**Background**

Laboratories print small arrays of probes on glass slides, 24 to a slide, and test each array with a different sample. Bare slides can't keep the samples apart, and plate washers, readers and robots don't accept them. We need a single-use, bottomless 96-well microplate frame that makes four of the user's slides the floors of its wells. Afterwards the slides come off for scanning.

**Goals**

- Each well holds 0.25 ml without spilling, and leaks neither outside nor into its neighbours.
- Short pipette tips reach the glass: at most 8 mm from rim to glass.
- Arrays of up to 2.5 x 4 mm, the longer side along the slide, lie wholly inside their wells.
- The user fits slides by hand, with at most 100 N on each, and later removes them whole.
- Sealing surfaces arrive clean and ready for use.
- Well A1's corner is easy to recognise.

**Constraints**

- Footprint to ANSI/SLAS 1: 127.76 x 85.48 mm, each within 0.25 mm.
- Short flange to ANSI/SLAS 3: 2.41 mm high, with a ledge of at least 1.27 mm.
- Wells to ANSI/SLAS 4: 12 x 8 at 9 mm pitch, A1 centred 14.38 and 11.24 mm from the edges.
- Slides to ISO 8037: 75 to 76.2 mm long, 25 to 26 mm wide, 1 mm thick. Their arrays have the wells' pitch.
- A standard lid with a 6.5 mm skirt goes on without reaching the flange. The top also takes adhesive cover film.
- Fitted slides stay at least 1 mm above the bench. Plates stack without glass touching the plate below.
- Robot grippers squeeze the sides with up to 20 N.
- Use is at 4 to 50 °C with aqueous buffers and no pressure. The outside is wiped with 70% ethanol. No autoclaving.
- Volume is 20,000 a year. This is a middle-priced speciality consumable: cost matters, but a leak wastes a printed slide.

# The design

**What the slides and the plate standard fix**

Three columns of wells fall on each slide, so the slides lie side by side at 27 mm pitch. The widest is 26 mm, which leaves 1 mm between neighbours for guides and play. The main loads are 100 N on a slide during fitting and 20 N from a gripper. A full well pattern hangs little on the bond: a 4.2 g slide and 24 x 0.3 g of liquid weigh 0.11 N.

**1. Bond the slides; don't clamp them**

A clamp would have to reach under the glass, where the brief guarantees only 1 mm, and keep a seal squeezed throughout the assay. It also adds parts to a throwaway product. I use a soft seal with adhesive on both sides. The hand squeezes it once, so that the adhesive wets the glass; after that adhesion alone holds and seals.

**2. A soft layer between two tapes**

One 0.1 mm double-coated tape would be simplest. But polystyrene grows more than glass: (70 - 3) x 10⁻⁶ x 30 K x 37.5 mm = 0.075 mm at a slide's end, from 20 to 50 °C. That shears a 0.1 mm layer by 75%, and a 1 mm layer by 7.5%. The thin tape also can't take up 0.1 mm of unevenness in a moulded face.

- The gasket is 1 mm silicone of 20 Shore A.
- The upper tape, 0.1 mm polyester, is permanent on both faces, at 400 N/m or more.
- The lower tape holds the gasket at 400 N/m and the glass at only 8 N/m. The stack therefore parts at the glass. A permanent bond there would risk breaking the slide.

**3. Wells that narrow at the foot**

The mouths are 7 mm square, which leaves 2 mm lands for cover film. With 1 degree of draft alone, the outer wells would end 12.4 mm from the slide's centreline, and a 25 mm slide ends at 12.5 mm. A 0.1 mm land can't seal.

The wells therefore taper to a foot of 4.2 x 6.2 mm over their last 2 mm or so. The seal's holes are 4.5 x 6.5 mm, 0.15 mm back from the foot all round, so that no adhesive faces up into a well. A centred 25 mm slide covers its holes by 1.25 mm, and by 0.6 mm when it lies against one side of its bay. If the seal has shifted 0.15 mm the other way, 0.45 mm is left.

**4. Heights worked up from the bench**

- The glass lies from 1.2 to 2.2 mm, clear of the bench.
- Two tapes and the gasket take 1.2 mm, so the sealing face is at 3.4 mm.
- The lid needs more than 2.41 + 6.5 = 8.91 mm. I choose 9.4 mm.
- Rim to glass is then 7.2 mm. A common 14.35 mm plate height would make it 12.15 mm, too deep for the tips.

Volume is about 0.17 ml in the upper 3.6 mm, 0.09 ml in the tapering part and 0.035 ml in the seal: 0.30 ml to the brim.

**5. Four bays, guided only near the slides' ends**

Each bay is 26.3 x 76.7 mm at the tape, which admits the largest slide. The dividers are 27 - 26.3 = 0.7 mm thick there. Full-length dividers would cut the seal into four strips. Short ones, at the slides' ends only, need just six slots in one sheet. They overlap the ends of the shortest slide by 3.6 mm at the tape even when it lies against the far stops.

The same dividers set the seal: its slots are 1 mm wide, which leaves 0.15 mm a side. End ribs stand 0.15 mm off its short edges.

Two stops, 14 mm apart, face each end of a slide. A lifter goes between them. Lead-ins widen each bay by 0.5 mm at the stops and 0.2 mm at the dividers.

**6. A skirt tied to the well block**

A cored channel separates the well block from the skirt and avoids a thick mass of plastic. Ribs about 0.8 mm thick cross it, at most 14 mm apart on the long sides between the outermost stops. For 20 N on one such span, taken as a beam with fixed ends: 20 x 14 / 8 = 35 N·mm, over 6.5 x 1.53² / 6 = 2.5 mm³, gives 14 MPa. Polystyrene breaks at about 40 MPa. The end walls' ribs stand 63 mm apart, and the same sum gives 20 x 63 / 8 = 158 N·mm over 6.5 x 2.03² / 6 = 4.5 mm³, or 35 MPa. The deck along the wall's top, which the sum leaves out, will lower that.

The body is 122.8 x 82.3 mm above the flange. After draft and edge rounding, the narrower ledge is still 1.35 mm flat. A 3.5 x 2 mm notch in the body marks A1.

Underneath, a recess 0.9 mm deep goes over the deck of the plate below, with about 0.25 mm of play a side. The glass at 1.2 mm then clears that deck by 0.3 mm.

**7. A liner the user can find and lift**

A coated polyester liner closes the wells from below and protects the adhesive. It releases at 5 N/m, so the widest peel front takes 5 x 0.107 = 0.54 N. Its 20 x 30 mm tab is folded back under it with a 0.8 mm gap for a fingernail.

**Making 20,000 a year**

- **Frame:** injection moulded in medical polystyrene, pigmented nearly black. Milling 96 tapering wells per frame would take far too long. All faces release in a straight pull. The frame shrinks onto the 96 well pins, so the deck side is the moving half. The end walls are 2 mm, against 1.5 mm at the sides, to lead melt from the gate in the end flange to the deck and wells.
- **Gasket:** die-cut from calendered silicone sheet, which has an even thickness. A moulded gasket would need its own cavity and trimming at 96 holes.
- **Tapes:** cut on the gasket's die, so that the holes line up.
- **Liner:** blanked from the roll, its tab folded over a hot blade.
- **Bought in:** silicone sheet, both tapes and liner film. The slides are the user's.

**Assembly**

1. Mould the frame; check the sealing face for flatness and the well feet for flash.
2. Laminate upper tape, gasket, lower tape and liner.
3. Lay the frame deck down and lower the laminate, slots over the dividers, which set it before the adhesive touches.
4. Press it on, leak-test samples and bag.
5. The user peels the liner and presses in four slides.

**Check against the brief**

- Footprint, flange and ledge: met; 127.76 x 85.48 mm, 2.41 mm and 1.35 mm at the narrowest, which leaves only 0.08 mm for moulding error on the ledge.
- Well positions: met; 9 mm pitch, centred on the footprint.
- A1 mark: met by the notch.
- Volume: met, 0.30 ml to the brim.
- Rim to glass: met, 7.2 mm.
- Arrays: met if the pattern is well centred on the slide; a slide can lie 0.65 mm off across and 0.85 mm off along, which leaves a window of 2.9 x 4.5 mm. That holds for patterns centred on the slide within 0.2 mm across and 0.25 mm along, which the buyer has yet to confirm.
- Slide sizes: met, with 0.3 mm of play across and 0.5 mm along for the largest.
- Lid: skirt depth met, with 0.49 mm left above the flange; fit round the body to be tested.
- Cover film: flat 2 mm lands; adhesion to be tested.
- Bench clearance: met, 1.2 mm.
- Stacking: met, but with only 0.3 mm under the glass.
- Gripper: met on the long sides, 14 MPa at 20 N; to be tested on the short sides, where the sum gives 35 MPa.
- Leakage at 4 to 50 °C: to be tested, with the narrowest slides against one side.
- Fitting force: to be tested. I estimate that 60 N squeezes the gasket by 0.04 mm.
- Whole slides after removal: to be tested. I estimate 12 N at the lifter to start.
- Clean sealing surfaces: met by the liner.
- Ethanol wipe: to be tested for crazing.
- Cost: not costed; mould, die and bought-in films must be priced for 20,000 a year before release.

**Trade-offs and open points**

- Adhesion alone holds the glass. A tip pushed down in a corner well may free a slide at an estimated 11 N. This stays open: I must ask the buyer how hard tips can push. If harder, the lower tape needs more than 8 N/m on the glass, weighed against removal.
- Strips of adhesive about 2 mm wide stay bare between 25 mm slides and can catch dust.
- The plastic between neighbouring well feet is up to 4.8 mm thick and may sink. The gasket has to take that up, which isn't shown: 60 N squeezes it by only about 0.04 mm. The sink it can seal must be worked out and compared with trial mouldings; too much calls for a flatter face or a softer gasket.
- The divider tips narrow to 0.3 mm and may not fill completely. Filling has to be worked out before the mould is cut; if it fails, a smaller lead-in will thicken them.

design.py (build123d, millimetres) builds the pieces and their assembly, and ends with product, the parts list, where each made piece names the folder of its shop programs. Its other words: bodies: what moves as one, the first standing still; joins: how the copies of a body hold; joints: a tree, each at 0 in the pose drawn; after: joints that move first; holds_by: the pair that keeps a setting, or hand, or load; loose: taken away before the rest moves; lifted: off the floor for this move; flexible: thin and springy; stops: copies that meet at the end of a range; order: each copy with the way it comes from, and how far; show: about six seconds of the product at work; comes_out: pulls right out; prop: only held or worked on; limbs: a latch, tab or flap that bends as part of its piece; carries: the load of its use; yearly: how many are made in a year; spec: the ratings, loads, sizes and flows of such a product; tolerances: datums, sizes and fits that matter, by piece.

FILE: design.py
"""The user lays the frame deck down, peels the liner and presses each slide into its bay onto the tape, where it
becomes the floor of 24 wells. Adhesion holds and seals it; the gasket is squeezed only while the hand presses."""
from build123d import *


# Skirt: SBS plate, footprint to ANSI/SLAS 1, short flange to ANSI/SLAS 3; the body takes the 6.5 skirt of an SBS lid
BASE_L, BASE_W, CORNER_R = 127.76, 85.48, 3
FLANGE_H = 2.41
BODY_L, BODY_W, HEIGHT = 122.8, 82.3, 9.4
NOTCH_L, NOTCH_W = 3.5, 2  # marks the corner of well A1
NOTCH_R, SHOULDER_R = 0.8, 2.5
DRAFT, EDGE_R = 1, 0.2
DECK, WALL, END_WALL = 2, 1.5, 2  # an end wall leads the melt from the gate to the deck and the wells
SEAT_Z, STACK_PLAY = 0.9, 0.3  # the recess that goes over the body of the frame below in a stack

# Wells: wells 96, to ANSI/SLAS 4. They narrow at the foot, so that three columns seal on one slide.
COLUMNS, ROWS, PITCH = 12, 8, 9
WELL, WELL_R, WELL_DEPTH = 7, 0.5, 6
FOOT_L, FOOT_W, FOOT_SLOPE_X, FOOT_SLOPE_Y = 4.2, 6.2, 35, 8

# Slides: ISO 8037, 75 to 76.2 x 25 to 26. The narrowest covers its holes by 1.25, and by 0.6 against a side of its bay.
SLIDE_L, SLIDE_W, SLIDE_T = 75, 25, 1
SLIDES, SLIDE_PITCH = 4, 3 * PITCH
BAY_L, BAY_W = 76.7, 26.3
SLIDE_X = [(n - (SLIDES - 1) / 2) * SLIDE_PITCH for n in range(SLIDES)]

# Seal: silicone of 20 Shore A, which takes up the frame's growth against the glass, between two double-coated tapes
GASKET_L, GASKET_W, GASKET_T, GASKET_R = 107, 72.5, 1, 1.5
SET_BACK, CUT_R = 0.15, 0.5  # the holes stand back from the wells' feet, so no adhesive faces up
HOLE_L, HOLE_W = FOOT_L + 2 * SET_BACK, FOOT_W + 2 * SET_BACK
SLOT_L, SLOT_W, PILOT_PLAY = 3.5, 1, 0.3  # slots go over the dividers and set the seal to the wells
TAPE_T, LINER_T = 0.1, 0.1
TAB_L, TAB_W, TAB_NECK, FOLD_R = 30, 20, 1, 0.4  # the liner's pull tab is folded back under it
FOLD_Y = GASKET_W / 2 + TAB_NECK
TAB_DROP = 2 * FOLD_R + LINER_T
SEAL_Z = HEIGHT - WELL_DEPTH
GASKET_Z = SEAL_Z - TAPE_T - GASKET_T
BOND_Z = GASKET_Z - TAPE_T
LINER_Z = BOND_Z - LINER_T
GLASS_Z = BOND_Z - SLIDE_T  # once bonded, the slides clear the bench by this

# Ribs: they tie the well block to the skirt, guide the slides and stand on the frame below in a stack
BLOCK_L, BLOCK_W, BLOCK_R, ROOT_R = 109, 73, 1.5, 0.5
RIB_TIP, RIB_DRAFT, RIB_ROOT_R = 0.8, 0.5, 0.4
END_RIB_PITCH, STOP_PITCH = 7 * PITCH, 14  # a nail or lifter goes between the two stops at a slide's end
LEAD_IN, DIVIDER_LEAD_IN, PILOT_LEAD_IN = 21, 9, 45  # degrees; the first is 0.5 wide


def body_outline(end_inset=0, inset=0):
    """The plan of the body above the flange, with the notch at A1."""
    x, y, r = BODY_L / 2 - end_inset, BODY_W / 2 - inset, CORNER_R - inset
    corners = {(-x, -y): r, (x, -y): r, (x, y): r, (NOTCH_L - x, y): NOTCH_R,
               (NOTCH_L - x, y - NOTCH_W): NOTCH_R, (-x, y - NOTCH_W): SHOULDER_R - inset}
    with BuildSketch() as plan:
        Polygon(*corners, align=None)
        for corner, radius in corners.items():
            fillet(plan.vertices().sort_by_distance(Vector(corner))[0], radius)
    return plan.sketch


def drafted(plan, height, angle=DRAFT):
    """A sketch extruded with draft: a positive angle narrows it upward."""
    with BuildPart() as prism:
        extrude(plan.sketch, amount=height)
        draft(prism.faces().filter_by(Plane.XY, reverse=True), Plane.XY.offset(plan.sketch.vertices()[0].Z), angle)
    return prism.part


def funnel(plan, height, angle_x, angle_y):
    """A rectangle extruded with a draft for each pair of sides: a positive angle narrows it upward."""
    with BuildPart() as prism:
        extrude(plan.sketch, amount=height)
        for axis, angle in ((Axis.X, angle_x), (Axis.Y, angle_y)):
            draft(prism.faces().filter_by(axis), Plane.XY.offset(plan.sketch.vertices()[0].Z), angle)
    return prism.part


def pocket(size_x, size_y, lead_x, lead_y):
    """A room between the ribs: it has its size at the tape, and its lead-ins run from there to the ribs' tips."""
    with BuildPart() as room:
        with BuildSketch(Plane.XY.offset(BOND_Z)) as guide:
            Rectangle(size_x, size_y)
        add(drafted(guide, SEAL_Z - BOND_Z, RIB_DRAFT))
        add(funnel(guide, SEAT_Z - BOND_Z, lead_x, lead_y))
    return room.part


def ribs():
    """Dividers, end stops and end ribs, which hold each slide at its four corners."""
    with BuildPart() as grid:
        with BuildSketch(Plane.XY.offset(SEAT_Z)) as tips:
            with GridLocations(SLIDE_PITCH, 0, SLIDES - 1, 1):
                Rectangle(RIB_TIP, BASE_W)
            with GridLocations(SLIDE_PITCH, 0, SLIDES, 1), GridLocations(STOP_PITCH, 0, 2, 1):
                Rectangle(RIB_TIP, BASE_W)
            with GridLocations(0, END_RIB_PITCH, 1, 2):
                Rectangle(BASE_L, RIB_TIP)
        add(drafted(tips, HEIGHT - SEAT_Z, -RIB_DRAFT))
        add(pocket(GASKET_L + PILOT_PLAY, GASKET_W - 2 * (SLOT_L - PILOT_PLAY), LEAD_IN, PILOT_LEAD_IN), mode=Mode.SUBTRACT)
        bay = pocket(BAY_W, BAY_L, DIVIDER_LEAD_IN, LEAD_IN)
        with GridLocations(SLIDE_PITCH, 0, SLIDES, 1):
            add(bay, mode=Mode.SUBTRACT)
    return grid.part


def underside():
    """The room under the frame: the stacking recess, and the channel round the well block and between the ribs."""
    with BuildPart() as room:
        with BuildSketch() as recess:
            RectangleRounded(BODY_L + STACK_PLAY, BODY_W + STACK_PLAY, CORNER_R)
        add(drafted(recess, SEAT_Z))
        fillet(room.edges().group_by(Axis.Z)[-1], EDGE_R)
        with BuildSketch(Plane.XY.offset(SEAT_Z)) as channel:
            add(body_outline(END_WALL, WALL))
        add(drafted(channel, HEIGHT - DECK - SEAT_Z))
        with BuildSketch(Plane.XY.offset(SEAL_Z)) as block:  # the sealing face
            RectangleRounded(BLOCK_L, BLOCK_W, BLOCK_R)
        add(drafted(block, WELL_DEPTH, -DRAFT), mode=Mode.SUBTRACT)
        fillet(room.edges().group_by(Axis.Z)[-1], ROOT_R)
        add(ribs(), mode=Mode.SUBTRACT)
        flanks = room.faces().filter_by(lambda face: face.bounding_box().size.Z > HEIGHT - DECK - SEAT_Z - ROOT_R / 2)
        fillet(flanks.edges().filter_by_position(Axis.Z, HEIGHT - DECK - ROOT_R, HEIGHT), RIB_ROOT_R)
    return room.part


def well():
    with BuildPart() as room:
        with BuildSketch(Plane.XY.offset(SEAL_Z)) as foot:
            Rectangle(FOOT_L, FOOT_W)
        add(funnel(foot, WELL_DEPTH, -FOOT_SLOPE_X, -FOOT_SLOPE_Y))
        fillet(room.edges().filter_by(Plane.XY, reverse=True), WELL_R)
        with BuildSketch(Plane.XY.offset(HEIGHT)) as mouth:
            RectangleRounded(WELL, WELL, WELL_R)
        add(drafted(mouth, -WELL_DEPTH, -DRAFT), mode=Mode.INTERSECT)
    return room.part


def make_frame():
    with BuildPart() as frame:
        with BuildSketch() as flange:
            RectangleRounded(BASE_L, BASE_W, CORNER_R)
        add(drafted(flange, FLANGE_H))
        fillet(frame.edges().group_by(Axis.Z)[-1], EDGE_R)
        with BuildSketch(Plane.XY.offset(FLANGE_H)) as body:
            add(body_outline())
        add(drafted(body, HEIGHT - FLANGE_H))
        fillet(frame.edges().group_by(Axis.Z)[-1], EDGE_R)
        add(underside(), mode=Mode.SUBTRACT)
        one_well = well()
        with GridLocations(PITCH, PITCH, COLUMNS, ROWS):
            add(one_well, mode=Mode.SUBTRACT)
    return frame.part


def seal_outline():
    """The plan of gasket, tapes and liner, with a slot at each divider."""
    with BuildSketch() as plan:
        RectangleRounded(GASKET_L, GASKET_W, GASKET_R)
        with GridLocations(SLIDE_PITCH, GASKET_W, SLIDES - 1, 2):
            SlotOverall(2 * SLOT_L, SLOT_W, rotation=90, mode=Mode.SUBTRACT)
    return plan.sketch


def seal_layer(thickness):
    """A sheet with one hole under each well."""
    with BuildPart() as layer:
        with BuildSketch():
            add(seal_outline())
            with GridLocations(PITCH, PITCH, COLUMNS, ROWS):
                RectangleRounded(HOLE_L, HOLE_W, CUT_R, mode=Mode.SUBTRACT)
        extrude(amount=thickness)
    return layer.part


def make_gasket():
    return seal_layer(GASKET_T)


def make_adhesive_tape():
    """Polyester carrier, permanent on both faces (400 N/m or more): acrylic to the frame, silicone adhesive to the gasket."""
    return seal_layer(TAPE_T)


def make_peelable_tape():
    """Polyester carrier with silicone adhesives: 400 N/m to the gasket; 8 N/m below, so that a slide comes off whole."""
    return seal_layer(TAPE_T)


def make_release_liner():
    """Coated polyester that lets go at 5 N/m."""
    with BuildPart() as liner:
        with BuildSketch() as plan:
            add(seal_outline())
            with Locations((SLIDE_X[-1], GASKET_W / 2)):
                Rectangle(TAB_W, 2 * TAB_NECK)
            fillet(plan.vertices().sort_by_distance((SLIDE_X[-1], GASKET_W / 2, 0))[:2], CUT_R)
        extrude(amount=LINER_T)
        revolve(liner.faces().sort_by(Axis.Y)[-1], Axis((0, FOLD_Y, -FOLD_R), (-1, 0, 0)), 180)
        with BuildSketch(Plane.XY.offset(-TAB_DROP)) as tab:
            with Locations((SLIDE_X[-1], FOLD_Y - TAB_L / 2)):
                Rectangle(TAB_W, TAB_L)
            fillet(tab.vertices().group_by(Axis.Y)[0], GASKET_R)
        extrude(amount=LINER_T)
    return liner.part


def make_glass_slide():
    with BuildPart() as glass:
        with BuildSketch():
            Rectangle(SLIDE_W, SLIDE_L)
        extrude(amount=SLIDE_T)
    return glass.part


if __name__ == "__main__":
    slide = make_glass_slide()
    assembly = Compound(children=[
        Location((0, 0, 0)) * make_frame(),  # Frame-1
        Location((0, 0, SEAL_Z - TAPE_T)) * make_adhesive_tape(),  # Adhesive tape-1
        Location((0, 0, GASKET_Z)) * make_gasket(),  # Gasket-1
        Location((0, 0, BOND_Z)) * make_peelable_tape(),  # Peelable tape-1
        Location((0, 0, LINER_Z)) * make_release_liner(),  # Release liner-1
        *[Location((x, 0, 0)) * slide for x in SLIDE_X],  # Glass slide
    ])

DOWN = [0, 0, -1]
LIFT, PEEL, PICK = 130, 170, 35  # how far the hand takes the slides and the liner away, and bends the tab
SQUEEZE = 0.04  # of the gasket, under 60 N on one slide
TAB_GRIP = [SLIDE_X[-1], FOLD_Y - TAB_L + 2, LINER_Z - TAB_DROP]
SLIDE_END = [SLIDE_X[0], -SLIDE_L / 2, SLIDE_T / 2]
GLASS = {f"glass {n + 1}": f"Glass slide-{n + 1}" for n in range(SLIDES)}
GLASS_AWAY = dict.fromkeys(GLASS, LIFT)
USE_C = [4, 50]
product = {
    "name": "96-well microplate superstructure for slides",
    "yearly": 20000,
    "pieces": {
        "Frame": {"folder": "frame", "material": "PS medical", "finish": "#333335 plastic"},
        "Gasket": {"folder": "gasket", "material": "silicone", "finish": "white rubber"},
        "Adhesive tape": {"folder": "adhesive_tape", "material": "PET", "finish": "clear", "flexible": True},
        "Peelable tape": {"folder": "adhesive_tape", "material": "PET", "finish": "clear", "flexible": True},
        "Release liner": {"folder": "release_liner", "material": "PET", "finish": "white plastic", "flexible": True},
        "Glass slide": {"bought": "microarray slide ISO 8037 75 x 25 x 1", "material": "borosilicate glass 3.3",
                        "finish": "clear", "grams": 4.2, "prop": True},
    },
    "bodies": {"frame": ["Frame-1"], "liner": ["Release liner-1"], **{name: [copy] for name, copy in GLASS.items()}},
    # The bonds are the tapes' own permanent pressure-sensitive adhesive
    "joins": [["Adhesive tape-1", "Frame-1", "glue"], ["Gasket-1", "Adhesive tape-1", "glue"],
              ["Peelable tape-1", "Gasket-1", "glue"]],
    "joints": [
        # The hand carries a slide; only the last 1.3 mm are guided, and only the last 1 needs the liner gone
        *[{"name": name, "type": "slide", "on": "frame", "moves": name, "at": [x, 0, 0], "axis": DOWN,
           "range": [-GLASS_Z - SQUEEZE, LIFT], "comes_out": True, "lifted": True, "after": {"peel": PEEL},
           "holds_by": ["Peelable tape-1", GLASS[name]]} for name, x in zip(GLASS, SLIDE_X)],
        {"name": "peel", "type": "slide", "on": "frame", "moves": "liner", "at": [0, 0, BOND_Z], "axis": [0, -1, -1],
         "range": [0, PEEL], "loose": True, "after": {**GLASS_AWAY, "tab": PICK},
         "holds_by": ["Peelable tape-1", "Release liner-1"]},
    ],
    "limbs": [{"name": "tab", "of": "Release liner-1", "box": [[0, 0, -2 * TAB_DROP], [GASKET_L / 2, FOLD_Y, -FOLD_R]],
               "at": [SLIDE_X[-1], FOLD_Y, LINER_Z - TAB_DROP], "axis": [1, 0, 0], "range": [0, PICK],
               "after": GLASS_AWAY, "lifted": True}],
    "stops": [*[{"joint": name, "at": -GLASS_Z - SQUEEZE, "between": [copy, "Peelable tape-1"]} for name, copy in GLASS.items()],
              {"joint": "peel", "at": 0, "between": ["Release liner-1", "Peelable tape-1"]}],
    # The maker laminates tapes, gasket and liner and fits them as one; the user brings the slides
    "order": [
        {"group": "plate", "steps": [
            {"put": ["Frame-1"]},
            *[{"put": [layer], "from": DOWN, "travel": 10}
              for layer in ("Adhesive tape-1", "Gasket-1", "Peelable tape-1", "Release liner-1")]]},
        {"put": list(GLASS.values())},
        {"put": ["@plate"], "from": [0, 0, 1], "travel": 10},
    ],
    "show": [{"move": GLASS_AWAY, "seconds": 1}, {"move": {"tab": PICK}, "seconds": 0.5},
             {"move": {"peel": PEEL}, "seconds": 1.5}, *[{"move": {name: -GLASS_Z}, "seconds": 0.75} for name in GLASS]],
    "tolerances": {"Frame": {
        "datums": [[0, -(BASE_W + BODY_W) / 4, 0], [0, -BASE_W / 2, 1], [BASE_L / 2, 0, 1]],
        "features": [{"at": [0, 0, SEAL_Z], "place": 0.1}, {"at": [0, 0, HEIGHT], "place": 0.25}]}},
    "carries": [{"on": ["Frame-1"], "newtons": 100}],
    "spec": {
        "size": [BASE_L, BASE_W, HEIGHT], "grams": 43,
        "mates": [["Frame-1", "SBS plate"], ["Frame-1", "SBS top"], ["Frame-1", "wells 96"], ["Glass slide-1", "slide"]],
        "wetted": ["Frame-1", "Gasket-1", "Adhesive tape-1", "Peelable tape-1", *GLASS.values()],
        "meets": ["water", "ethanol"], "range_c": USE_C, "celsius": USE_C,
        "acts": [
            {"act": "take a slide from under the frame", "joint": "glass 1", "from": 0, "to": LIFT,
             "grip": "Glass slide-1", "at": SLIDE_END, "hold": "Frame-1", "by": ["weight"],
             "curve": [[0, -0.04], [LIFT, -0.04]], "source": "worked"},
            {"act": "pick up the liner's tab", "joint": "tab", "from": 0, "to": PICK,
             "grip": "Release liner-1", "at": TAB_GRIP, "hold": "Frame-1", "by": ["Release liner-1"],
             "curve": [[0, 0], [PICK, 0.02]], "source": "worked"},
            {"act": "peel the liner", "joint": "peel", "from": 0, "to": PEEL,
             "grip": "Release liner-1", "at": TAB_GRIP, "hold": "Frame-1",
             "by": [["Release liner-1", "Peelable tape-1"], "adhesive"],
             "curve": [[0, 0], [5, 0.55], [12, 0.35], [PEEL - 12, 0.35], [PEEL - 5, 0.55], [PEEL, 0]], "source": "worked"},
            {"act": "press a slide onto the gasket", "joint": "glass 1", "from": LIFT, "to": -GLASS_Z - SQUEEZE,
             "grip": "Glass slide-1", "at": [SLIDE_X[0], 0, 0], "hold": "Frame-1",
             "by": [["Glass slide-1", "Peelable tape-1"], "Gasket-1", "adhesive"],
             "curve": [[LIFT, 0.04], [-GLASS_Z, 0.04], [-GLASS_Z - SQUEEZE, 60]], "source": "usual 50 to 100 N"},
            {"act": "plate grip", "mate": "plate gripper", "grip": "Frame-1", "at": [0, -BODY_W / 2, HEIGHT / 2],
             "by": ["weight"], "curve": [[0, 0], [0.1, 10]], "source": "usual 5 to 20 N"},
            {"act": "plate in nest", "mate": "SBS nest", "grip": "Frame-1", "at": [0, -BODY_W / 2, HEIGHT / 2],
             "by": ["weight", "friction in the nest"], "curve": [[0, 0], [2, 3], [4, 2]], "source": "usual 1 to 25 N"},
            {"act": "seal peel", "mate": "adhesive plate seal", "grip": "Frame-1", "hold": "Frame-1",
             "at": [BLOCK_L / 2, 0, HEIGHT], "by": ["adhesive"],
             "curve": [[0, 0], [5, 15], [15, 6], [105, 6], [115, 15], [120, 0]], "source": "usual 5 to 40 N"},
            {"act": "peel a slide off with a lifter", "joint": "glass 1", "from": -GLASS_Z, "to": LIFT,
             "grip": "Glass slide-1", "at": SLIDE_END, "hold": "Frame-1",
             "by": [["Glass slide-1", "Peelable tape-1"], "adhesive"],
             "curve": [[-GLASS_Z, 0], [0.1 - GLASS_Z, 12], [0.5 - GLASS_Z, 5], [0.4, 3], [1, -0.04], [LIFT, -0.04]], "source": "worked"},
        ],
    },
}
